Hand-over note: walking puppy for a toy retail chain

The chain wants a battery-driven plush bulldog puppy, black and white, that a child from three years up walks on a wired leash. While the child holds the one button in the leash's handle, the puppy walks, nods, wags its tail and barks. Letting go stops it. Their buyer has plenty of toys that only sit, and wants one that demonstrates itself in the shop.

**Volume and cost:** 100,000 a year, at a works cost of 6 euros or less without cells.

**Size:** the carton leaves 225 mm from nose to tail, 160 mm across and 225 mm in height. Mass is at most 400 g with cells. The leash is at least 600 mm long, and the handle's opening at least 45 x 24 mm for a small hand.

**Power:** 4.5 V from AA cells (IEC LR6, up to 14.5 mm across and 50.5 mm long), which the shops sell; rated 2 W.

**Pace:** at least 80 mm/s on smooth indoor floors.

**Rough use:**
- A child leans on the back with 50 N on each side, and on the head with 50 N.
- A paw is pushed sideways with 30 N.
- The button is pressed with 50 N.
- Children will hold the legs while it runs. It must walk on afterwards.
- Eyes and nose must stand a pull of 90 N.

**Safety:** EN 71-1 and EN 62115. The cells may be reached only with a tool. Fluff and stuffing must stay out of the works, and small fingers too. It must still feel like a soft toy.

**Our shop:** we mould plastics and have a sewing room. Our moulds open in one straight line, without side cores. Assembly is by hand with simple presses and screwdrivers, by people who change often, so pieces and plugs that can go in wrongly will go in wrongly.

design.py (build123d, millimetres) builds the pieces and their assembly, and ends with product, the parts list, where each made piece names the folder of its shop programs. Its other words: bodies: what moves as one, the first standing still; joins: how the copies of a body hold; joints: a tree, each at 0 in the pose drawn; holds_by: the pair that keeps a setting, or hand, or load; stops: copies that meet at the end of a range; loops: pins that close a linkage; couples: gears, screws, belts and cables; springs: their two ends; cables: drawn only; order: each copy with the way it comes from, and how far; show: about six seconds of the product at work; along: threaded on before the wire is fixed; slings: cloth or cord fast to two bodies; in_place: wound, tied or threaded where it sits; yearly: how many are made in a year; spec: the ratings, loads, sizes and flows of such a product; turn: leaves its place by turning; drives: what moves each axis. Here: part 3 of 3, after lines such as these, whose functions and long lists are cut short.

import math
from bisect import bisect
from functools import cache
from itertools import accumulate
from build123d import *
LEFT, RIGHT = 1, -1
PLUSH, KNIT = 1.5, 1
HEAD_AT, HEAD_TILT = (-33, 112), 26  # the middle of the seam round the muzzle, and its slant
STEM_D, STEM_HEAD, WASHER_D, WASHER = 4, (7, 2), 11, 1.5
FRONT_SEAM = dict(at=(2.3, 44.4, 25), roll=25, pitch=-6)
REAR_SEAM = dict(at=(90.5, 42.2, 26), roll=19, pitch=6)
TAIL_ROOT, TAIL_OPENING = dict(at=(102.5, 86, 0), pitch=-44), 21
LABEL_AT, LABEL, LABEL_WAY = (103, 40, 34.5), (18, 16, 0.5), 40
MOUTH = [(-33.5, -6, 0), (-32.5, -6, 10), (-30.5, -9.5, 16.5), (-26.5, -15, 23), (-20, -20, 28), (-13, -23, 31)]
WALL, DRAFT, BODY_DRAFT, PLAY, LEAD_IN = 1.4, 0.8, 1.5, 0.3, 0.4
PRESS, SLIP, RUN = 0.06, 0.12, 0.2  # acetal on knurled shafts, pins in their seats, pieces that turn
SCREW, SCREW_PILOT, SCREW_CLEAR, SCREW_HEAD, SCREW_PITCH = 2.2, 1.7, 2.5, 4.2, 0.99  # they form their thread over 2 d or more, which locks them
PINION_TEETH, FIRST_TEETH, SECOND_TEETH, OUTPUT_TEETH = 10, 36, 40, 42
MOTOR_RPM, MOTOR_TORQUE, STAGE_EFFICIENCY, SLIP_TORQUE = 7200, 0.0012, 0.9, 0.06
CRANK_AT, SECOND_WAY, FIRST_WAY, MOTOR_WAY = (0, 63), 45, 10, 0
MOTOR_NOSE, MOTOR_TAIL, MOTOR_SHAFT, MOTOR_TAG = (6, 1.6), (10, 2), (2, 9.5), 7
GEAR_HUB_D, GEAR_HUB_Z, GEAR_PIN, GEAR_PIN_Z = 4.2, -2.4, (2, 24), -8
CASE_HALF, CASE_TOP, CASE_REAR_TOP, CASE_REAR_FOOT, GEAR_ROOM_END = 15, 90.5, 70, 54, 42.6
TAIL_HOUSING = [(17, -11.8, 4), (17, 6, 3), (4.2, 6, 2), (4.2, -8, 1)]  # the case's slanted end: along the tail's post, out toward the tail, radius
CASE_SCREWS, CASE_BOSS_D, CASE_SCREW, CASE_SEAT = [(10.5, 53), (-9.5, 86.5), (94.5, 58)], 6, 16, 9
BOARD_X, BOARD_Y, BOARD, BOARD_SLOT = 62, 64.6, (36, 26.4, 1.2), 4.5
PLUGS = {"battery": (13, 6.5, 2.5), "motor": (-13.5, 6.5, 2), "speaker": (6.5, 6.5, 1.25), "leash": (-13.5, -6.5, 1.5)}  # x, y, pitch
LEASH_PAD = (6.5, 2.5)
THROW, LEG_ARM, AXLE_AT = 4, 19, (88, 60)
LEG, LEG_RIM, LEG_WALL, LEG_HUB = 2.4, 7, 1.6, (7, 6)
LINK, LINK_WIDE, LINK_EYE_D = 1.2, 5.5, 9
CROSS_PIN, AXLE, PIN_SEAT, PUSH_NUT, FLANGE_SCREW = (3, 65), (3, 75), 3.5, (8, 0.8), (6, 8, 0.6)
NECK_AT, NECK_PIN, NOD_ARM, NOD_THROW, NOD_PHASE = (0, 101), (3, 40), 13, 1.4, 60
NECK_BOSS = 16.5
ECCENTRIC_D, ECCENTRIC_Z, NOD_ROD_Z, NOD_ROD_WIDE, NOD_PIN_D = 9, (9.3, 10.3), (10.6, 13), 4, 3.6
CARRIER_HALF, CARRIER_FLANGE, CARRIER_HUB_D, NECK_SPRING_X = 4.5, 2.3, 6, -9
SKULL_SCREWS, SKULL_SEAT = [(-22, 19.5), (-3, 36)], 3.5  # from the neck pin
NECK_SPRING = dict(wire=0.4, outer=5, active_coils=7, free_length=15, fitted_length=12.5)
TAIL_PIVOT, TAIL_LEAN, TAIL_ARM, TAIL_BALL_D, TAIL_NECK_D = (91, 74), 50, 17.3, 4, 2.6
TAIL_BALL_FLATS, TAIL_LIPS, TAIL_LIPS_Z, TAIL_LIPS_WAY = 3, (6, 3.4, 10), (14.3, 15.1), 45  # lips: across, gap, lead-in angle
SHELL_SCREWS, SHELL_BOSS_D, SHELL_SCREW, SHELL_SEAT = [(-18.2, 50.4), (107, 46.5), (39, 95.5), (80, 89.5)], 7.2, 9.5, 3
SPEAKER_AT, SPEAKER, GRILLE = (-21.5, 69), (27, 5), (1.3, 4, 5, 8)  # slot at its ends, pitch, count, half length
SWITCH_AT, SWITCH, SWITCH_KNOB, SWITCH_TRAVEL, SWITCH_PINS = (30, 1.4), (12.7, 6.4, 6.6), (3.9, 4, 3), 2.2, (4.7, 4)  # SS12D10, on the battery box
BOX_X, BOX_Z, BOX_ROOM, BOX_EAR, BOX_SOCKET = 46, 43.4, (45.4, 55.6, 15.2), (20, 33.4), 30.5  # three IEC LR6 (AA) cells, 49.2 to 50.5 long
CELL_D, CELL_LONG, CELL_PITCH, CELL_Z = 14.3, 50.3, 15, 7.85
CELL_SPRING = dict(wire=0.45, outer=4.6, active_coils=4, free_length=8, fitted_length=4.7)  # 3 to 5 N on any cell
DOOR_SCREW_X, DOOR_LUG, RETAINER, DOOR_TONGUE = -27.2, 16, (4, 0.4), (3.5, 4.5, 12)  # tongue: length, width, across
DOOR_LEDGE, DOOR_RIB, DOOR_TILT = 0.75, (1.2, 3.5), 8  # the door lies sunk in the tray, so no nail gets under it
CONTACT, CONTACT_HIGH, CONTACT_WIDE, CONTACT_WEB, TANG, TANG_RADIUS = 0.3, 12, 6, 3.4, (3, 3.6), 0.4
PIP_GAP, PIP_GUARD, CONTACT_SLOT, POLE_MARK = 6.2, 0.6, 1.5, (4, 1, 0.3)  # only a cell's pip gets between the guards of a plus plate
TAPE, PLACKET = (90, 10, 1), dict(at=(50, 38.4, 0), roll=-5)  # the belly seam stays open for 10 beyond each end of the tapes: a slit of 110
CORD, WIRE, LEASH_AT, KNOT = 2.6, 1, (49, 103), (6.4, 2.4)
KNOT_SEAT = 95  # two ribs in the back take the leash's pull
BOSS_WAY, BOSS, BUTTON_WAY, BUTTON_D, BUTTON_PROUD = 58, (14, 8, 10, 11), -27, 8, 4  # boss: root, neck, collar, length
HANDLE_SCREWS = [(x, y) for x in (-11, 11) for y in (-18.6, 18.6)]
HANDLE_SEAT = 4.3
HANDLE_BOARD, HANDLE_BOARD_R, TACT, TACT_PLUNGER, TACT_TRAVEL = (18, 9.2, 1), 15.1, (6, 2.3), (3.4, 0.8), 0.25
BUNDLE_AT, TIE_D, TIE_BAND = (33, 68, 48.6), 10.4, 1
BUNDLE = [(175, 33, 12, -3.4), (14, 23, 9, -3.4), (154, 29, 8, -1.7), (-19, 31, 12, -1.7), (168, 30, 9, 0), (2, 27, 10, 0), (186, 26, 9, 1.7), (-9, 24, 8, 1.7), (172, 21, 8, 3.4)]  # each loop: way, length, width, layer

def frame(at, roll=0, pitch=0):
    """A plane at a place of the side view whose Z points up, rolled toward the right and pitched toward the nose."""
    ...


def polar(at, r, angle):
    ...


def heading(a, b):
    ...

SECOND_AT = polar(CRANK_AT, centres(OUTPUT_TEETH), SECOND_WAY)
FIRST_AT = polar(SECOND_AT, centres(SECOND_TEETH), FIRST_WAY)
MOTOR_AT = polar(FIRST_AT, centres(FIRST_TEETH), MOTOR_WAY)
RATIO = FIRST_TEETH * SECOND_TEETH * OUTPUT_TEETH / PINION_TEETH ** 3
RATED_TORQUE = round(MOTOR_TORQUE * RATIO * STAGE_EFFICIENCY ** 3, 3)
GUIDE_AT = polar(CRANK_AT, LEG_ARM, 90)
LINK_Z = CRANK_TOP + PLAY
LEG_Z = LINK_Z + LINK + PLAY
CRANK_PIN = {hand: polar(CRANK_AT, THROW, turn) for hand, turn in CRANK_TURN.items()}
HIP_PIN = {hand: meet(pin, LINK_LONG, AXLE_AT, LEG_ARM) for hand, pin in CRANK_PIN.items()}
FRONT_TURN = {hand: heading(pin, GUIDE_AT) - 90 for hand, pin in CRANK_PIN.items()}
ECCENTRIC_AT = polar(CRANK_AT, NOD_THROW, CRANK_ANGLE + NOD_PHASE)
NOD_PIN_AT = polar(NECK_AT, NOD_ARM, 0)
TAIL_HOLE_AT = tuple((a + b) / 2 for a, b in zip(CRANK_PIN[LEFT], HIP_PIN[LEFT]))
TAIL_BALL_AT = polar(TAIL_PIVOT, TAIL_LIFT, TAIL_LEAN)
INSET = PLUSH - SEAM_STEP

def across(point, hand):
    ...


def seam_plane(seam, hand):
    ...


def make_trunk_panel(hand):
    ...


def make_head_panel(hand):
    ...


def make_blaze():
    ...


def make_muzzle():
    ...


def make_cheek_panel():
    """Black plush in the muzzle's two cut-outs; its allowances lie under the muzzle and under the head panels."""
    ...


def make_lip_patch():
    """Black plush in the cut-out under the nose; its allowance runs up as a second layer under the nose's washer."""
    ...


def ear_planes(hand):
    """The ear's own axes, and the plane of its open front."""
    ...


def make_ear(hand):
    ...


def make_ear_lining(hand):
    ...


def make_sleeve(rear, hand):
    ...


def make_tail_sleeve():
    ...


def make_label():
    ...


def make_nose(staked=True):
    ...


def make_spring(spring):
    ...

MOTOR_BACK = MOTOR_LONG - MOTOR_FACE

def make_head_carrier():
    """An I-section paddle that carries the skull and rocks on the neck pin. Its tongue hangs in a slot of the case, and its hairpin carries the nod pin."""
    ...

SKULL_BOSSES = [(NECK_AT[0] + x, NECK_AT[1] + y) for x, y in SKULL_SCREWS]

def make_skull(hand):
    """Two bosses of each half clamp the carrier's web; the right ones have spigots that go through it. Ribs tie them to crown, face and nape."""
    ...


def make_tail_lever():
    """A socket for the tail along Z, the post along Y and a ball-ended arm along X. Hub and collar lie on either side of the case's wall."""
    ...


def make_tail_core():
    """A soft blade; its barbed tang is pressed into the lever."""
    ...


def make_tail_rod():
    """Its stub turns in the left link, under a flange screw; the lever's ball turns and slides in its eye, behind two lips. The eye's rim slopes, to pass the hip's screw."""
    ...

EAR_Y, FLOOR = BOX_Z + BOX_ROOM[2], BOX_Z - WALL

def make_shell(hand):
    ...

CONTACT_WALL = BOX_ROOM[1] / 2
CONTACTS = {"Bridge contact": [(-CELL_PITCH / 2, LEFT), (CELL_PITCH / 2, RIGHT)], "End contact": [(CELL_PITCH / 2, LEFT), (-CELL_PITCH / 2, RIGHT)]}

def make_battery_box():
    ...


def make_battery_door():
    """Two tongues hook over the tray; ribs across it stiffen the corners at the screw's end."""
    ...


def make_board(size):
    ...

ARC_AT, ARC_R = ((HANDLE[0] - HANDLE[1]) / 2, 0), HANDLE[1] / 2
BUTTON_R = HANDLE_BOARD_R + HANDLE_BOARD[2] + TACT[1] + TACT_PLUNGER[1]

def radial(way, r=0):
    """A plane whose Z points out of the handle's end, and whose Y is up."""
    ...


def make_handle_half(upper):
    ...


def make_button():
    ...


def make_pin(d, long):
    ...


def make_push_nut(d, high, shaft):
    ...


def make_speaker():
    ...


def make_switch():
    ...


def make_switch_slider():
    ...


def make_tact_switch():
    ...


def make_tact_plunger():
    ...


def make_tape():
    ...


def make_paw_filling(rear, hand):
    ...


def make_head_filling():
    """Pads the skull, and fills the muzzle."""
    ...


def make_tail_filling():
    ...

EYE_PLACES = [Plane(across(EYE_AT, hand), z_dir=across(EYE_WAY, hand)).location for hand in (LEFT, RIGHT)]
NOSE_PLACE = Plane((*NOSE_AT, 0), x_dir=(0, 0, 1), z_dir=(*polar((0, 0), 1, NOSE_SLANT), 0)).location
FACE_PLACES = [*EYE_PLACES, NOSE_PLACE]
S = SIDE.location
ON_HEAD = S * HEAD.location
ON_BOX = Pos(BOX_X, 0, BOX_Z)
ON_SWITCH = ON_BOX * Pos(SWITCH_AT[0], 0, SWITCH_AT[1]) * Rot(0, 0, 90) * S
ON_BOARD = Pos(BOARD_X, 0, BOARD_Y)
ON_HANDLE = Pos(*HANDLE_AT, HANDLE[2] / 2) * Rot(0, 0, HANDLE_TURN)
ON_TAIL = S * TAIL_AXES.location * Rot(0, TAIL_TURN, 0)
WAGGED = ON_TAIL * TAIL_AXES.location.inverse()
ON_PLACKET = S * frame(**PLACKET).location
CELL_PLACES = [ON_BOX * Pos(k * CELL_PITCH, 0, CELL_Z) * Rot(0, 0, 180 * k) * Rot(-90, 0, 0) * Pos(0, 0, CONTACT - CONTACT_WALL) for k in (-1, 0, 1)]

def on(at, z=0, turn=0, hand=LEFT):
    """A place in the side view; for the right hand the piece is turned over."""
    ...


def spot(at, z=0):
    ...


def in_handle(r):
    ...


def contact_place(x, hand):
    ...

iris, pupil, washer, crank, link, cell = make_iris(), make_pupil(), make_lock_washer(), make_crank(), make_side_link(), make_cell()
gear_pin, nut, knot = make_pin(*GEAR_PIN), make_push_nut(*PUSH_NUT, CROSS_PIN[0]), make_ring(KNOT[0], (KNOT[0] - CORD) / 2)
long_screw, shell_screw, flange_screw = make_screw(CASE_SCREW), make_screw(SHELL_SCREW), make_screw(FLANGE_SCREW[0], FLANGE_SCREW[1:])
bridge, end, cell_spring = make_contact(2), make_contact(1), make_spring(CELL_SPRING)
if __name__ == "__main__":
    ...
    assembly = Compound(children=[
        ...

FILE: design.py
        on(NECK_AT) * make_head_carrier(),  # Head carrier-1
        on(NECK_AT, -NECK_PIN[1] / 2) * make_pin(*NECK_PIN),  # Neck pin-1
        on(NECK_AT, NECK_BOSS, 0, LEFT) * nut,  # Push nut-5
        on(NECK_AT, NECK_BOSS, 0, RIGHT) * nut,  # Push nut-6
        Pos(NECK_SPRING_X, 0, CASE_TOP) * make_spring(NECK_SPRING),  # Neck spring-1
        ON_TAIL * make_tail_lever(),  # Tail lever-1
        on(TAIL_HOLE_AT, 0, heading(TAIL_HOLE_AT, TAIL_BALL_AT)) * make_tail_rod(),  # Tail rod-1
        WAGGED * make_tail_core(),  # Tail core-1
        ON_BOARD * make_board(BOARD),  # Main board-1
        S * make_shell(LEFT),  # Left shell-1
        S * make_shell(RIGHT),  # Right shell-1
        *[on(at, SHELL_SEAT) * shell_screw for at in SHELL_SCREWS],  # Shell screw
        Pos(*spot(SPEAKER_AT)) * Rot(0, 90, 0) * make_speaker(),  # Speaker-1
        ON_SWITCH * make_switch(),  # Slide switch-1
        ON_SWITCH * Pos(SWITCH_TRAVEL / 2, 0) * make_switch_slider(),  # Switch slider-1
        ON_BOX * make_battery_box(),  # Battery box-1
        *[contact_place(*at) * bridge for at in CONTACTS["Bridge contact"]],  # Bridge contact
        *[contact_place(*at) * end for at in CONTACTS["End contact"]],  # End contact
        *[place * cell_spring for place in CELL_PLACES],  # Cell spring
        *[place * Pos(0, 0, CELL_SPRING["fitted_length"]) * cell for place in CELL_PLACES],  # Cell
        ON_BOX * make_battery_door(),  # Battery door-1
        ON_BOX * Pos(DOOR_SCREW_X, 0, -WALL) * Rot(180, 0, 0) * shell_screw,  # Door screw-1
        ON_BOX * Pos(DOOR_SCREW_X, 0, RUN / 2) * make_push_nut(*RETAINER, SCREW),  # Screw retainer-1
        S * make_trunk_panel(LEFT),  # Left trunk panel-1
        S * make_trunk_panel(RIGHT),  # Right trunk panel-1
        ON_PLACKET * Pos(0, TAPE[1] / 2, -TAPE[2] / 2) * make_tape(),  # Hook tape-1
        ON_PLACKET * Pos(0, TAPE[1] / 2, -1.5 * TAPE[2]) * make_tape(),  # Loop tape-1
        S * seam_plane(FRONT_SEAM, LEFT).location * make_sleeve(False, LEFT),  # Left front sleeve-1
        S * seam_plane(FRONT_SEAM, RIGHT).location * make_sleeve(False, RIGHT),  # Right front sleeve-1
        S * seam_plane(REAR_SEAM, LEFT).location * make_sleeve(True, LEFT),  # Left rear sleeve-1
        S * seam_plane(REAR_SEAM, RIGHT).location * make_sleeve(True, RIGHT),  # Right rear sleeve-1
        S * make_paw_filling(False, LEFT),  # Left front filling-1
        S * make_paw_filling(False, RIGHT),  # Right front filling-1
        S * make_paw_filling(True, LEFT),  # Left rear filling-1
        S * make_paw_filling(True, RIGHT),  # Right rear filling-1
        Pos(*spot(LABEL_AT, LABEL_AT[2])) * Rot(0, 0, -LABEL_WAY) * Rot(90, 0, 0) * make_label(),  # Label-1
        WAGGED * frame(**TAIL_ROOT).location * make_tail_sleeve(),  # Tail sleeve-1
        WAGGED * make_tail_filling(),  # Tail filling-1
        ON_HEAD * make_head_panel(LEFT),  # Left head panel-1
        ON_HEAD * make_head_panel(RIGHT),  # Right head panel-1
        ON_HEAD * make_blaze(),  # Blaze-1
        ON_HEAD * make_muzzle(),  # Muzzle-1
        ON_HEAD * make_cheek_panel(),  # Cheek panel-1
        ON_HEAD * make_lip_patch(),  # Lip patch-1
        S * ear_planes(LEFT)[1].location * make_ear(LEFT),  # Left ear-1
        S * ear_planes(RIGHT)[1].location * make_ear(RIGHT),  # Right ear-1
        S * ear_planes(LEFT)[1].location * make_ear_lining(LEFT),  # Left ear lining-1
        S * ear_planes(RIGHT)[1].location * make_ear_lining(RIGHT),  # Right ear lining-1
        *[ON_HEAD * place * iris for place in EYE_PLACES],  # Iris
        *[ON_HEAD * place * pupil for place in EYE_PLACES],  # Pupil
        ON_HEAD * NOSE_PLACE * make_nose(),  # Nose-1
        *[ON_HEAD * place * Pos(0, 0, -PLUSH - WASHER - under) * washer for place, under in zip(FACE_PLACES, (0, 0, INSET))],  # Lock washer
        S * make_skull(LEFT),  # Left skull-1
        S * make_skull(RIGHT),  # Right skull-1
        *[on(at, SKULL_SEAT) * shell_screw for at in SKULL_BOSSES],  # Skull screw
        ON_HEAD * make_head_filling(),  # Head filling-1
        ON_HANDLE * make_handle_half(True),  # Upper handle-1
        ON_HANDLE * make_handle_half(False),  # Lower handle-1
        *[ON_HANDLE * Pos(*at, -HANDLE_SEAT) * Rot(180, 0, 0) * shell_screw for at in HANDLE_SCREWS],  # Shell screw
        in_handle(HANDLE_BOARD_R) * make_board(HANDLE_BOARD),  # Handle board-1
        in_handle(HANDLE_BOARD_R + HANDLE_BOARD[2]) * make_tact_switch(),  # Tactile switch-1
        in_handle(HANDLE_BOARD_R + HANDLE_BOARD[2]) * make_tact_plunger(),  # Switch plunger-1
        in_handle(BUTTON_R) * make_button(),  # Button-1
        Pos(LEASH_AT[0], 0, KNOT_SEAT + PLAY - (KNOT[0] - CORD) / 4) * knot,  # Leash knot-1
        ON_HANDLE * radial(BOSS_WAY, ARC_R - KNOT[1]).location * knot,  # Leash knot-2
    ])


# ---- Cables and cords
def place_of(location, *point):
    return list((location * Pos(*point)).position)


def cable(d, finish, points, body="frame"):
    ends = [points[0], *points, points[-1]]
    return {"d": d, "finish": finish, "through": [[body, list(p), list((Vector(b) - Vector(a)).normalized())] for a, p, b in zip(ends, points, ends[2:])]}


def into_plug(name, pin):
    """The last stretch of a wire, down into its socket on the main board."""
    x, y, pitch = PLUGS[name]
    return [place_of(ON_BOARD, x, y + (pin - 1.5) * pitch, BOARD[2] + high) for high in (9, 6, 0)]


def onto_switch(pin):
    """The last stretch of a wire, onto the slide switch's middle pin or its right one."""
    pitch, long = SWITCH_PINS
    return [place_of(ON_SWITCH, pin * pitch + (2 * pin - 1) * aside, SWITCH[1] + long + high, 0) for aside, high in ((2.5, 1.6), (0, -0.3))]


def leash_points():
    """From the board, through its knot and the back, down the flank, round the bundle's loops and into the handle."""
    x, top = LEASH_AT
    points = [spot((x, 84), 2), spot((x, KNOT_SEAT - 4)), spot((x, KNOT_SEAT + 1)), spot((x, top + 1), 0.2), spot((x, top + 5), 7), spot((x, top + 2), 19), spot((x - 0.5, top - 4), 31),
              spot((x - 1, top - 14), 39.5), spot((x - 3, top - 24), 43.5), spot((x - 8, top - 32), 44.5)]
    for way, long, wide, layer in BUNDLE:
        turn = 1 if abs(way) > 90 else -1
        for along, aside in ((0, 0), (long - wide * 1.1, wide * 0.45), (long - wide * 0.3, wide * 0.42), (long, 0), (long - wide * 0.3, -wide * 0.42), (long - wide * 1.1, -wide * 0.45)):
            at = polar(polar(BUNDLE_AT, along, way), aside * turn if along else 1.4, way + 90)
            points.append(spot(at, BUNDLE_AT[2] + layer))
    boss = ON_HANDLE * radial(BOSS_WAY, ARC_R).location
    return points + LEASH_DROP + [place_of(boss, 0, 0, out) for out in (BOSS[3] + 1, BOSS[3] - 3, -KNOT[1] - 1)]


LEASH_DROP = [spot((38, 63), 52.5), spot((44, 54), 51), spot((58, 32), 49), spot((71, 14), 49)]
TANG_TOP, TANG_END = EAR_Y + WALL + CONTACT, CONTACT_WALL - TANG[1] + 1
LEASH = leash_points()
RED, BLACK, YELLOW, PINK = "red plastic", "black plastic", "yellow plastic", "#f4a3c0 plastic"

# One rail: 3 x AA, 4.5 V; 0.45 A walking, 0.5 A while the clutch slips, 1.4 A at the start, which pulls spent cells (1 V each) down to 1.9 V; the chip runs from 1.8.
# End contact-1 (plus) feeds the slide switch, which feeds socket J1, a reverse guard
# and a 0.75 A resettable fuse; End contact-2 (minus) returns to J1. The motor hangs on J2, switched by MOSFET Q1 with a flyback diode. The speaker hangs
# on J3, driven by Q2. The leash's two cores join J4 to the handle's switch: letting the button go cuts the motor, the slide switch cuts all.
# Hot melt tacks the wires to the gear case, inboard of the links.
CABLES = [
    cable(WIRE, RED, [spot((BOX_X + CELL_PITCH / 2, TANG_TOP), TANG_END), spot((59, 61.5), 23), spot((68, 61.5), 20), spot((73.5, 59), 17), spot((75.5, 57), 9), *onto_switch(0)]),
    cable(WIRE, RED, [*onto_switch(1)[::-1], spot((75.5, 57), -13), spot((75.5, 61), -18), spot((75.5, 71), -18), spot((75.5, 78), -11), *into_plug("battery", 1)]),
    cable(WIRE, BLACK, [spot((BOX_X - CELL_PITCH / 2, TANG_TOP), -TANG_END), spot((43, 61.5), -22.5), spot((51, 63), -18.5), spot((62, 71), -17.5), spot((72, 77), -11), *into_plug("battery", 2)]),
    cable(WIRE, RED, [spot((MOTOR_AT[0], MOTOR_AT[1] + MOTOR_TAG), -MOTOR_BACK - 2.4), spot((42, 81.5), -19.9), spot((47, 81), -14), spot((48.5, 78), -7), *into_plug("motor", 1)]),
    cable(WIRE, BLACK, [spot((MOTOR_AT[0], MOTOR_AT[1] - MOTOR_TAG), -MOTOR_BACK - 2.4), spot((42, 69), -19.9), spot((47, 76), -16.5), spot((48.5, 77), -10), *into_plug("motor", 2)]),
    *[cable(WIRE, YELLOW, [spot((SPEAKER_AT[0] + SPEAKER[1], 74), 2 - 3 * pin), spot((-15.2, 81), -3 - 2 * pin), spot((-15.2, 86), -13 - 1.2 * pin), spot((-9, 88.5), -16 - 1.2 * pin),
                           spot((20, 88.5), -16 - 1.2 * pin), spot((44, 88), -16 - 1.2 * pin), spot((62, 83), -6 - 2 * pin), *into_plug("speaker", pin)]) for pin in (1, 2)],
    cable(CORD, PINK, LEASH),
    cable(TIE_BAND, "#f1e3d0 rubber", [Vector(spot(BUNDLE_AT, BUNDLE_AT[2])) + Vector((k - 9) * TIE_BAND / 5, *polar((0, 0), TIE_D / 2, 60 * k)) for k in range(19)]),
    *[cable(0.8, finish, [LEASH[0], *into_plug("leash", pin)]) for pin, finish in ((1, RED), (2, BLACK))],
    *[cable(0.8, finish, [LEASH[-1], *(place_of(ON_HANDLE, *polar(ARC_AT, r, way), high) for r, way in ((17.5, 42), (20, 20), (21.4, 2))),
                          *(place_of(in_handle(HANDLE_BOARD_R), LEASH_PAD[0] + aside, high, HANDLE_BOARD[2] + out) for aside, out in ((1, 2.6), (0, 0)))])
      for high, finish in ((LEASH_PAD[1], RED), (-LEASH_PAD[1], BLACK))],
    cable(1.6, "black fabric", [place_of(ON_HEAD, *across(p, hand)) for hand, points in ((RIGHT, MOUTH[:0:-1]), (LEFT, MOUTH)) for p in points], "head"),
]

# ---- Product
WHITE_PLUSH, BLACK_PLUSH, PINK_KNIT, PINK_ABS = "#f7f6f3 fabric", "#151515 fabric", "#f5c6d2 fabric", "#f9609a plastic"
NAMES = {LEFT: "left", RIGHT: "right"}
LEGS = [(f"{side} {end}", f"{side} {end}".capitalize()) for end in ("front", "rear") for side in NAMES.values()]
FROM_LEFT, FROM_RIGHT, FROM_ABOVE, FROM_BELOW = [0, -1, 0], [0, 1, 0], [0, 0, 1], [0, 0, -1]
CROSS = [0, -1, 0]


def made(material, finish, *names, **more):
    return {name: {"folder": name.lower().replace(" ", "_"), "material": material, "finish": finish, **more} for name in names}


def copies(name, count):
    return [f"{name}-{k + 1}" for k in range(count)]


def put(names, way=None, travel=60):
    return {"put": names if isinstance(names, list) else [names], **({"from": way, "travel": travel} if way else {})}


def way_of(location, sign=1):
    return [sign * v for v in Plane(location).z_dir]


def hinge(name, on_body, at, z=0, **more):
    return {"name": name, "type": "hinge", "on": on_body, "moves": name, "at": spot(at, z), "axis": CROSS, **more}


MOTOR_NAME = "130-size brushed DC motor 4.5 V 2 W, 7200 rpm at 1.2 mN m, knurled shaft, lead with JST PH plug fitted"
SLIDE_NAME, TACT_NAME = "slide switch SS12D10, 125 V 2 A", "tactile switch 6 x 6 x 3.1, 12 V 50 mA"
SPRUNG_CONTACTS = list(zip(copies("Cell spring", 3), ("End contact-2", "Bridge contact-1", "Bridge contact-2")))
product = {
    "name": "Walking plush bulldog puppy with leash",
    "yearly": 100000,
    "pieces": {
        **made("fabric", WHITE_PLUSH, "Left trunk panel", "Right trunk panel", *[f"{leg} sleeve" for _, leg in LEGS], "Tail sleeve", "Blaze", "Muzzle"),
        **made("fabric", BLACK_PLUSH, "Left head panel", "Right head panel", "Cheek panel", "Lip patch", "Left ear", "Right ear"),
        **made("fabric", PINK_KNIT, "Left ear lining", "Right ear lining"),
        **made("fabric", "#dedede fabric", "Label"),
        **made("acrylic", "#5e3a14 plastic", "Iris"),
        **made("ABS", "#050505 plastic", "Pupil", set=True),
        **made("PVC", "#232323 plastic", "Nose", set=True),
        **made("ABS", "#8d9094 plastic", "Left case", "Right case"),
        **made("ABS", "#efefea plastic", "Left shell", "Right shell", "Left skull", "Right skull", "Battery box", "Battery door"),
        **made("ABS", PINK_ABS, "Upper handle", "Lower handle"),
        **made("ABS", "#f6e040 plastic", "Button"),
        **made("acetal (POM)", "white plastic", "Pinion", "Second gear", "Clutch hub", "Spring collar", "Eccentric", "Crank", "Tail lever", "Head carrier"),
        **made("PA6", "#ece6d2 plastic", "First gear", "Output gear", "Nod rod", "Tail rod", "Lock washer", "Front leg", "Rear leg"),
        **made("TPE", "#e4e6e2 plastic", "Tail core"),
        **made("bolt steel 23MnB4", "zinc steel", "Crankshaft"),
        **made("steel DC01", "zinc steel", "Side link"),
        **made("stainless steel 304", "stainless steel", "Clutch spring", "Neck spring"),
        **made("brass C260", "nickel", "Bridge contact", "End contact", set=True),
        **made("spring steel", "nickel", "Cell spring"),
        **made("FR4", "green", "Main board", "Handle board"),
        "Motor": {"bought": MOTOR_NAME, "material": "steel", "finish": "zinc steel", "grams": 12},
        "Armature": {"bought": MOTOR_NAME, "material": "steel", "finish": "steel", "grams": 5},
        "Speaker": {"bought": "speaker 27 mm 32 ohm 0.5 W", "finish": BLACK, "grams": 5},
        "Slide switch": {"bought": SLIDE_NAME, "finish": "steel", "grams": 1.1},
        "Switch slider": {"bought": SLIDE_NAME, "finish": BLACK, "grams": 0.1},
        "Tactile switch": {"bought": TACT_NAME, "finish": "steel", "grams": 0.2},
        "Switch plunger": {"bought": TACT_NAME, "finish": BLACK, "grams": 0.05},
        "Cell": {"bought": "CELL AA"},
        "Gear pin": {"bought": "ISO2338 %gx%g" % GEAR_PIN},
        "Cross pin": {"bought": "ISO2338 %gx%g" % CROSS_PIN},
        "Rear axle": {"bought": "ISO2338 %gx%g" % AXLE},
        "Neck pin": {"bought": "ISO2338 %gx%g" % NECK_PIN},
        "Case screw": {"bought": f"TAPPING {SCREW}x{CASE_SCREW}"},
        **{name: {"bought": f"TAPPING {SCREW}x{SHELL_SCREW}"} for name in ("Shell screw", "Skull screw", "Door screw")},
        "Screw retainer": {"bought": "toothed retaining washer 2.2 x 4 for a captive screw", "material": "PA6", "finish": "white plastic", "grams": 0.01},
        "Flange screw": {"bought": "washer-head screw for plastics 2.2 x 6, flange 8", "material": "steel", "finish": "zinc steel", "grams": 0.4,
                         "threads": [{"male": True, "d": SCREW, "pitch": -SCREW_PITCH, "from": [0, 0, 0], "to": [0, 0, -FLANGE_SCREW[0]]}]},
        "Push nut": {"bought": "push-on retaining washer 3 x 8", "material": "spring steel", "finish": "blackened steel", "grams": 0.1},
        "Hook tape": {"bought": "low-profile hook tape 10 mm", "material": "fabric", "finish": WHITE_PLUSH, "grams": 0.3},
        "Loop tape": {"bought": "low-profile loop tape 10 mm", "material": "fabric", "finish": WHITE_PLUSH, "grams": 0.3},
        **{f"{name} filling": {"bought": "polyester fibre filling", "material": "foam", "finish": WHITE_PLUSH, "grams": grams}
           for name, grams in (("Head", 10), ("Tail", 0.4), *((leg, 0.9) for _, leg in LEGS))},
        "Leash knot": {"bought": "knot in the two-core PVC leash cable", "material": "rubber", "finish": PINK, "grams": 0.2},
    },
    "bodies": {
        "frame": ["Left case-1"],
        # the output gear goes with the crankshaft until the clutch slips
        "crank": ["Crankshaft-1", "Output gear-1", "Clutch hub-1", "Clutch spring-1", "Spring collar-1", "Eccentric-1", *copies("Crank", 2), *copies("Flange screw", 2)],
        "second gear": ["Second gear-1"],
        "first gear": ["First gear-1"],
        "rotor": ["Armature-1", "Pinion-1"],
        **{f"{name} leg": [*hard, f"{leg} filling-1", f"{leg} sleeve-1"]
           for (name, leg), hard in zip(LEGS, (["Front leg-1"], ["Front leg-2"], ["Rear leg-1", "Flange screw-3"], ["Rear leg-2", "Flange screw-4"]))},
        "left link": ["Side link-1"],
        "right link": ["Side link-2"],
        "nod rod": ["Nod rod-1"],
        "head": ["Head carrier-1", "Left skull-1", "Right skull-1", *copies("Skull screw", 2), "Head filling-1",
                 "Left head panel-1", "Right head panel-1", "Blaze-1", "Muzzle-1", "Cheek panel-1", "Lip patch-1", "Left ear-1", "Right ear-1",
                 "Left ear lining-1", "Right ear lining-1", *copies("Iris", 2), *copies("Pupil", 2), "Nose-1", *copies("Lock washer", 3)],
        "tail rod": ["Tail rod-1", "Flange screw-5"],
        "tail": ["Tail lever-1", "Tail core-1", "Tail filling-1", "Tail sleeve-1"],
        "button": ["Button-1", "Switch plunger-1"],  # the cap only rests on the plunger
        "power switch": ["Switch slider-1"],
    },
    "joins": [
        ["Pinion-1", "Armature-1", "press"],
        *[[hub, "Crankshaft-1", "press"] for hub in ("Spring collar-1", "Eccentric-1", *copies("Crank", 2))],
        *[[nut, ("Cross pin-1", "Rear axle-1", "Neck pin-1")[k // 2], "press"] for k, nut in enumerate(copies("Push nut", 6))],
        ["Screw retainer-1", "Door screw-1", "press"],
        ["Tail core-1", "Tail lever-1", "press"],
        # hot melt keeps the switch in its well and the board in its slot
        ["Slide switch-1", "Battery box-1", "glue"],
        *[["Main board-1", case, "glue"] for case in ("Left case-1", "Right case-1")],
        *[[spring, contact, "solder"] for spring, contact in SPRUNG_CONTACTS],
        *[[contact, "Battery box-1", "stake"] for contact in (*copies("Bridge contact", 2), *copies("End contact", 2))],
        ["Tactile switch-1", "Handle board-1", "solder"],
        *[[stem, under, "stake"] for k, (stem, cloth) in enumerate((("Pupil-1", "Left head panel-1"), ("Pupil-2", "Right head panel-1"), ("Nose-1", "Muzzle-1")))
          for under in (cloth, f"Lock washer-{k + 1}")],
        # the trunk's panels are sewn along chest, back and rump; along the belly only the tapes close them
        *[[f"{a}-1", f"{b}-1", "sew"] for a, b in (
            ("Left trunk panel", "Right trunk panel"), ("Hook tape", "Left trunk panel"), ("Loop tape", "Right trunk panel"), ("Label", "Left trunk panel"),
            ("Left head panel", "Right head panel"), ("Blaze", "Left head panel"), ("Blaze", "Right head panel"), ("Muzzle", "Left head panel"), ("Muzzle", "Right head panel"),
            ("Cheek panel", "Muzzle"), ("Cheek panel", "Left head panel"), ("Cheek panel", "Right head panel"), ("Lip patch", "Muzzle"),
            ("Left ear", "Left head panel"), ("Right ear", "Right head panel"),
            ("Left ear lining", "Left ear"), ("Right ear lining", "Right ear"), ("Tail sleeve", "Left trunk panel"), ("Tail sleeve", "Right trunk panel"),
            ("Left head panel", "Left trunk panel"), ("Right head panel", "Right trunk panel"), ("Muzzle", "Left trunk panel"), ("Muzzle", "Right trunk panel"),
            *((f"{leg} sleeve", f"{leg.split()[0]} trunk panel") for _, leg in LEGS))],
    ],
    "joints": [
        hinge("crank", "frame", CRANK_AT),
        hinge("second gear", "frame", SECOND_AT),
        hinge("first gear", "frame", FIRST_AT),
        hinge("rotor", "frame", MOTOR_AT),
        *[joint for hand, side in NAMES.items() for joint in (
            hinge(f"{side} front leg", "crank", CRANK_PIN[hand], hand * (LEG_Z + LEG / 2)),
            hinge(f"{side} link", "crank", CRANK_PIN[hand], hand * (LINK_Z + LINK / 2)),
            hinge(f"{side} rear leg", "frame", AXLE_AT, hand * (LEG_Z + LEG / 2)))],
        hinge("nod rod", "crank", ECCENTRIC_AT, sum(NOD_ROD_Z) / 2),
        hinge("head", "frame", NECK_AT),
        {"name": "tail", "type": "hinge", "on": "frame", "moves": "tail", "at": place_of(ON_TAIL, 0, TAIL_HOUSING[2][0] + WALL / 2, 0), "axis": spot(polar((0, 0), 1, TAIL_LEAN + 90))},
        hinge("tail rod", "left link", TAIL_HOLE_AT, LINK_Z + LINK / 2),
        {"name": "button", "type": "slide", "on": "frame", "moves": "button", "at": place_of(in_handle(ARC_R), 0, 0, 0), "axis": way_of(in_handle(0), -1),
         "range": [0, TACT_TRAVEL], "holds_by": ["Switch plunger-1", "Tactile switch-1"]},
        {"name": "power switch", "type": "slide", "on": "frame", "moves": "power switch", "at": place_of(ON_SWITCH, 0, 1.6, 0), "axis": CROSS,
         "range": [0, SWITCH_TRAVEL], "holds_by": ["Switch slider-1", "Slide switch-1"]},
    ],
    "stops": [{"joint": "button", "at": at, "between": ["Switch plunger-1", "Tactile switch-1"]} for at in (0, TACT_TRAVEL)]
    + [{"joint": "power switch", "at": at, "between": ["Switch slider-1", "Slide switch-1"]} for at in (0, SWITCH_TRAVEL)],
    "loops": [
        *[loop for hand, side in NAMES.items() for loop in (
            {"between": [f"{side} front leg", "frame"], "type": "slot", "at": spot(GUIDE_AT, hand * (LEG_Z + LEG / 2)), "axis": CROSS, "along": spot(polar((0, 0), 1, FRONT_TURN[hand] + 90))},
            {"between": [f"{side} link", f"{side} rear leg"], "at": spot(HIP_PIN[hand], hand * (LINK_Z + LINK / 2)), "axis": CROSS})],
        {"between": ["nod rod", "head"], "at": spot(NOD_PIN_AT, sum(NOD_ROD_Z) / 2), "axis": CROSS},
        {"between": ["tail rod", "tail"], "type": "slot", "at": place_of(ON_TAIL, TAIL_ARM, 0, 0), "axis": spot(polar((0, 0), 1, TAIL_LEAN + 90)), "along": CROSS},  # the ball slides 1 in the eye
    ],
    "couples": [
        {"follows": "second gear", "drive": "crank", "ratio": -OUTPUT_TEETH / PINION_TEETH, "between": ["Second gear-1", "Output gear-1"]},
        {"follows": "first gear", "drive": "second gear", "ratio": -SECOND_TEETH / PINION_TEETH, "between": ["First gear-1", "Second gear-1"]},
        {"follows": "rotor", "drive": "first gear", "ratio": -FIRST_TEETH / PINION_TEETH, "between": ["Pinion-1", "First gear-1"]},
    ],
    "drives": [{"joint": "crank", "by": ["Motor-1", "Armature-1"], "rated": RATED_TORQUE, "peak": SLIP_TORQUE, "speed": round(MOTOR_RPM / RATIO * 6)}],
    "slings": [[f"{leg} sleeve-1", "frame", f"{name} leg"] for name, leg in LEGS] + [["Tail sleeve-1", "frame", "tail"]]
    + [[skin, "frame", "head"] for skin in ("Left head panel-1", "Right head panel-1", "Muzzle-1")],
    "springs": [{"copy": "Neck spring-1", "from": ["frame", spot((NECK_SPRING_X, CASE_TOP))], "to": ["head", spot((NECK_SPRING_X, CASE_TOP + NECK_SPRING["fitted_length"]))]}],
    "cables": CABLES,
    "order": [
        put("Left case-1"),
        put(copies("Gear pin", 2), FROM_RIGHT),
        put("Nod rod-1", FROM_RIGHT),
        put("First gear-1", FROM_RIGHT),
        {"group": "motor", "steps": [put(["Motor-1", "Armature-1"]), put("Pinion-1", FROM_LEFT, 15)]},
        put("@motor", FROM_RIGHT),
        # the shaft is built up on the bench, and goes with the second gear into the left crank, which is its bearing
        put("Crank-1", FROM_LEFT, 30),
        {"group": "shaft", "steps": [put("Crankshaft-1"), put("Eccentric-1", FROM_LEFT, 20), *(put(f"{name}-1", FROM_RIGHT, 35) for name in ("Clutch hub", "Output gear", "Clutch spring", "Spring collar")),
                                     put("Second gear-1", spot(polar((0, 0), 1, SECOND_WAY)), 15)]},
        put("@shaft", FROM_RIGHT),
        put("Tail lever-1", FROM_RIGHT),
        put("Head carrier-1", FROM_RIGHT),
        put("Right case-1", FROM_RIGHT),
        put(copies("Case screw", 3), FROM_LEFT),
        {"put": ["Main board-1"], "path": [[BOARD_SLOT + PLAY, 0, 0], [0, 0, 40]]},
        put(["Cross pin-1", "Rear axle-1", "Neck pin-1"], FROM_LEFT, 70),
        # half of the neck spring's lower peg stands on each case half, so the spring is squeezed in once the case is shut
        put("Neck spring-1", [-1, 0, 0], 20),
        put("Crank-2", FROM_RIGHT, 30),
        {**put("Tail rod-1", FROM_LEFT, 15), "turn": {"at": spot(TAIL_BALL_AT), "axis": CROSS, "angle": TAIL_LEAN - 90 - TAIL_LIPS_WAY - heading(TAIL_HOLE_AT, TAIL_BALL_AT)}},
        *[step for k, way, more in ((1, FROM_LEFT, ["Flange screw-5"]), (2, FROM_RIGHT, [])) for step in (
            {"group": f"hind {k}", "steps": [put(f"Rear leg-{k}"), *(put(name, [-v for v in way], 15) for name in (f"Side link-{k}", f"Flange screw-{k + 2}"))]},
            *(put(name, way, 30) for name in (f"@hind {k}", f"Front leg-{k}")),
            put([f"Flange screw-{k}", *more, f"Push nut-{k}", f"Push nut-{k + 2}", f"Push nut-{k + 4}"], way, 30))],
        put("Tail core-1", way_of(ON_TAIL), 30),
        *[{"group": contact.lower(), "steps": [put(contact), put(spring, way_of(place), 10)]} for (spring, contact), place in zip(SPRUNG_CONTACTS, CELL_PLACES)],
        {"group": "battery", "steps": [put("Battery box-1"),
                                       *({"put": [name], "path": [[0, hand * (CONTACT + PIP_GUARD + 0.15), 0], [0, 0, -25]]}
                                         for name, hand in (("End contact-1", LEFT), ("@end contact-2", RIGHT), ("@bridge contact-1", LEFT), ("@bridge contact-2", RIGHT))),
                                       put(["Slide switch-1", "Switch slider-1"], FROM_ABOVE, 25)]},
        put("@battery", FROM_BELOW, 70),
        put("Left shell-1", FROM_LEFT),
        put("Speaker-1", FROM_RIGHT),
        {"put": ["Leash knot-1"], "in_place": "tied"},
        put("Right shell-1", FROM_RIGHT),
        put(copies("Shell screw", 4), FROM_LEFT),
        put([*copies("Cell", 3), "Screw retainer-1"], FROM_BELOW, 30),
        {"put": ["Battery door-1"], "turn": {"at": place_of(ON_BOX, BOX_ROOM[0] / 2 + DOOR_LEDGE, 0, -WALL), "axis": CROSS, "angle": DOOR_TILT},
         "path": [spot(polar((0, 0), -DOOR_TONGUE[0] - 0.5, DOOR_TILT)), [0, 0, -30]]},
        put("Door screw-1", FROM_BELOW, 20),
        {"group": "left skin", "steps": [put("Left trunk panel-1"), put("Hook tape-1", FROM_BELOW, 30)]},
        {"group": "right skin", "steps": [put("Right trunk panel-1"), put("Loop tape-1", FROM_LEFT, 30)]},
        put("@left skin", FROM_LEFT),
        put("@right skin", FROM_RIGHT),
        put([f"{leg} filling-1" for _, leg in LEGS], FROM_BELOW, 30),
        put("Tail filling-1", FROM_ABOVE),
        put([f"{leg} sleeve-1" for _, leg in LEGS], FROM_BELOW),
        put("Label-1", [1, -1, 0], 20),
        put("Tail sleeve-1", FROM_ABOVE, 80),
        {"group": "snout", "steps": [put("Muzzle-1"), *(put(name, spot(polar((0, 0), 1, HEAD_TILT)), 40) for name in ("Lip patch-1", "Cheek panel-1")),
                                     put("Nose-1", way_of(ON_HEAD * NOSE_PLACE), 20), put("Lock washer-3", way_of(ON_HEAD * NOSE_PLACE, -1), 12)]},
        *[step for k, (hand, side) in enumerate(NAMES.items()) for step in (
            {"group": f"{side} ear", "steps": [put(f"{side.capitalize()} ear-1"), put(f"{side.capitalize()} ear lining-1", way_of(S * ear_planes(hand)[1].location), 25)]},
            {"group": f"{side} cheek", "steps": [put(f"{side.capitalize()} head panel-1"), put(f"@{side} ear", [0, -hand, 1], 40), put(f"Iris-{k + 1}", way_of(ON_HEAD * EYE_PLACES[k]), 20),
                                                 put(f"Pupil-{k + 1}", way_of(ON_HEAD * EYE_PLACES[k]), 20), put(f"Lock washer-{k + 1}", way_of(ON_HEAD * EYE_PLACES[k], -1), 12)]})],
        put("Right skull-1", FROM_RIGHT),
        put("Left skull-1", FROM_LEFT),
        put(copies("Skull screw", 2), FROM_LEFT),
        put("Head filling-1", spot(polar((0, 0), 1, 120)), 90),
        put("@left cheek", FROM_LEFT),
        put("@right cheek", FROM_RIGHT),
        put("Blaze-1", FROM_ABOVE),
        put("@snout", spot(polar((0, 0), -1, HEAD_TILT)), 40),
        {"group": "switch board", "steps": [put("Handle board-1"), *(put(names, way_of(in_handle(0)), 10) for names in (["Tactile switch-1", "Switch plunger-1"], "Button-1"))]},
        {"group": "handle", "steps": [put("Lower handle-1"), put("@switch board", FROM_ABOVE, 20), {"put": ["Leash knot-2"], "in_place": "tied"},
                                      put("Upper handle-1", FROM_ABOVE, 20), put(copies("Shell screw", 8)[4:], FROM_BELOW, 20)]},
        put("@handle", FROM_LEFT),
    ],
    "show": [{"move": {"button": TACT_TRAVEL}, "seconds": 0.4}, {"move": {"crank": 2160}, "seconds": 5.2, "steady": True}, {"move": {"button": 0}, "seconds": 0.4}],
    "spec": {
        "size": [None, None, 203], "grams": 320, "volts": 4.5, "watts": 2,
        "work": [{"drive": "crank", "by": "motor", "out": out, "travel": swing, "newtons": torque, "rated": RATED_TORQUE * 1000}
                 for out, swing, torque in (("left rear leg", 24, 15), ("head", 12, 12), ("tail", 40, 5))],
        # a child leans on the back and on the head, bends a leg, holds the legs still and presses the button
        "loads": [
            *[{"on": f"{side} shell-1", "newtons": 50, "way": FROM_BELOW, "at": spot((60, 99), hand * 10)} for side, hand in (("Left", LEFT), ("Right", RIGHT))],
            *[{"on": f"{end} leg-1", "newtons": 30, "way": FROM_LEFT, "at": spot((x, 8), LEG_Z)} for end, x in (("Front", CRANK_AT[0]), ("Rear", AXLE_AT[0]))],
            {"on": "Left skull-1", "newtons": 50, "way": FROM_BELOW, "at": spot((-32, 146), 4)},
            {"joint": "crank", "newton_metres": SLIP_TORQUE},
            {"joint": "button", "newtons": 50},
        ],
    },
}
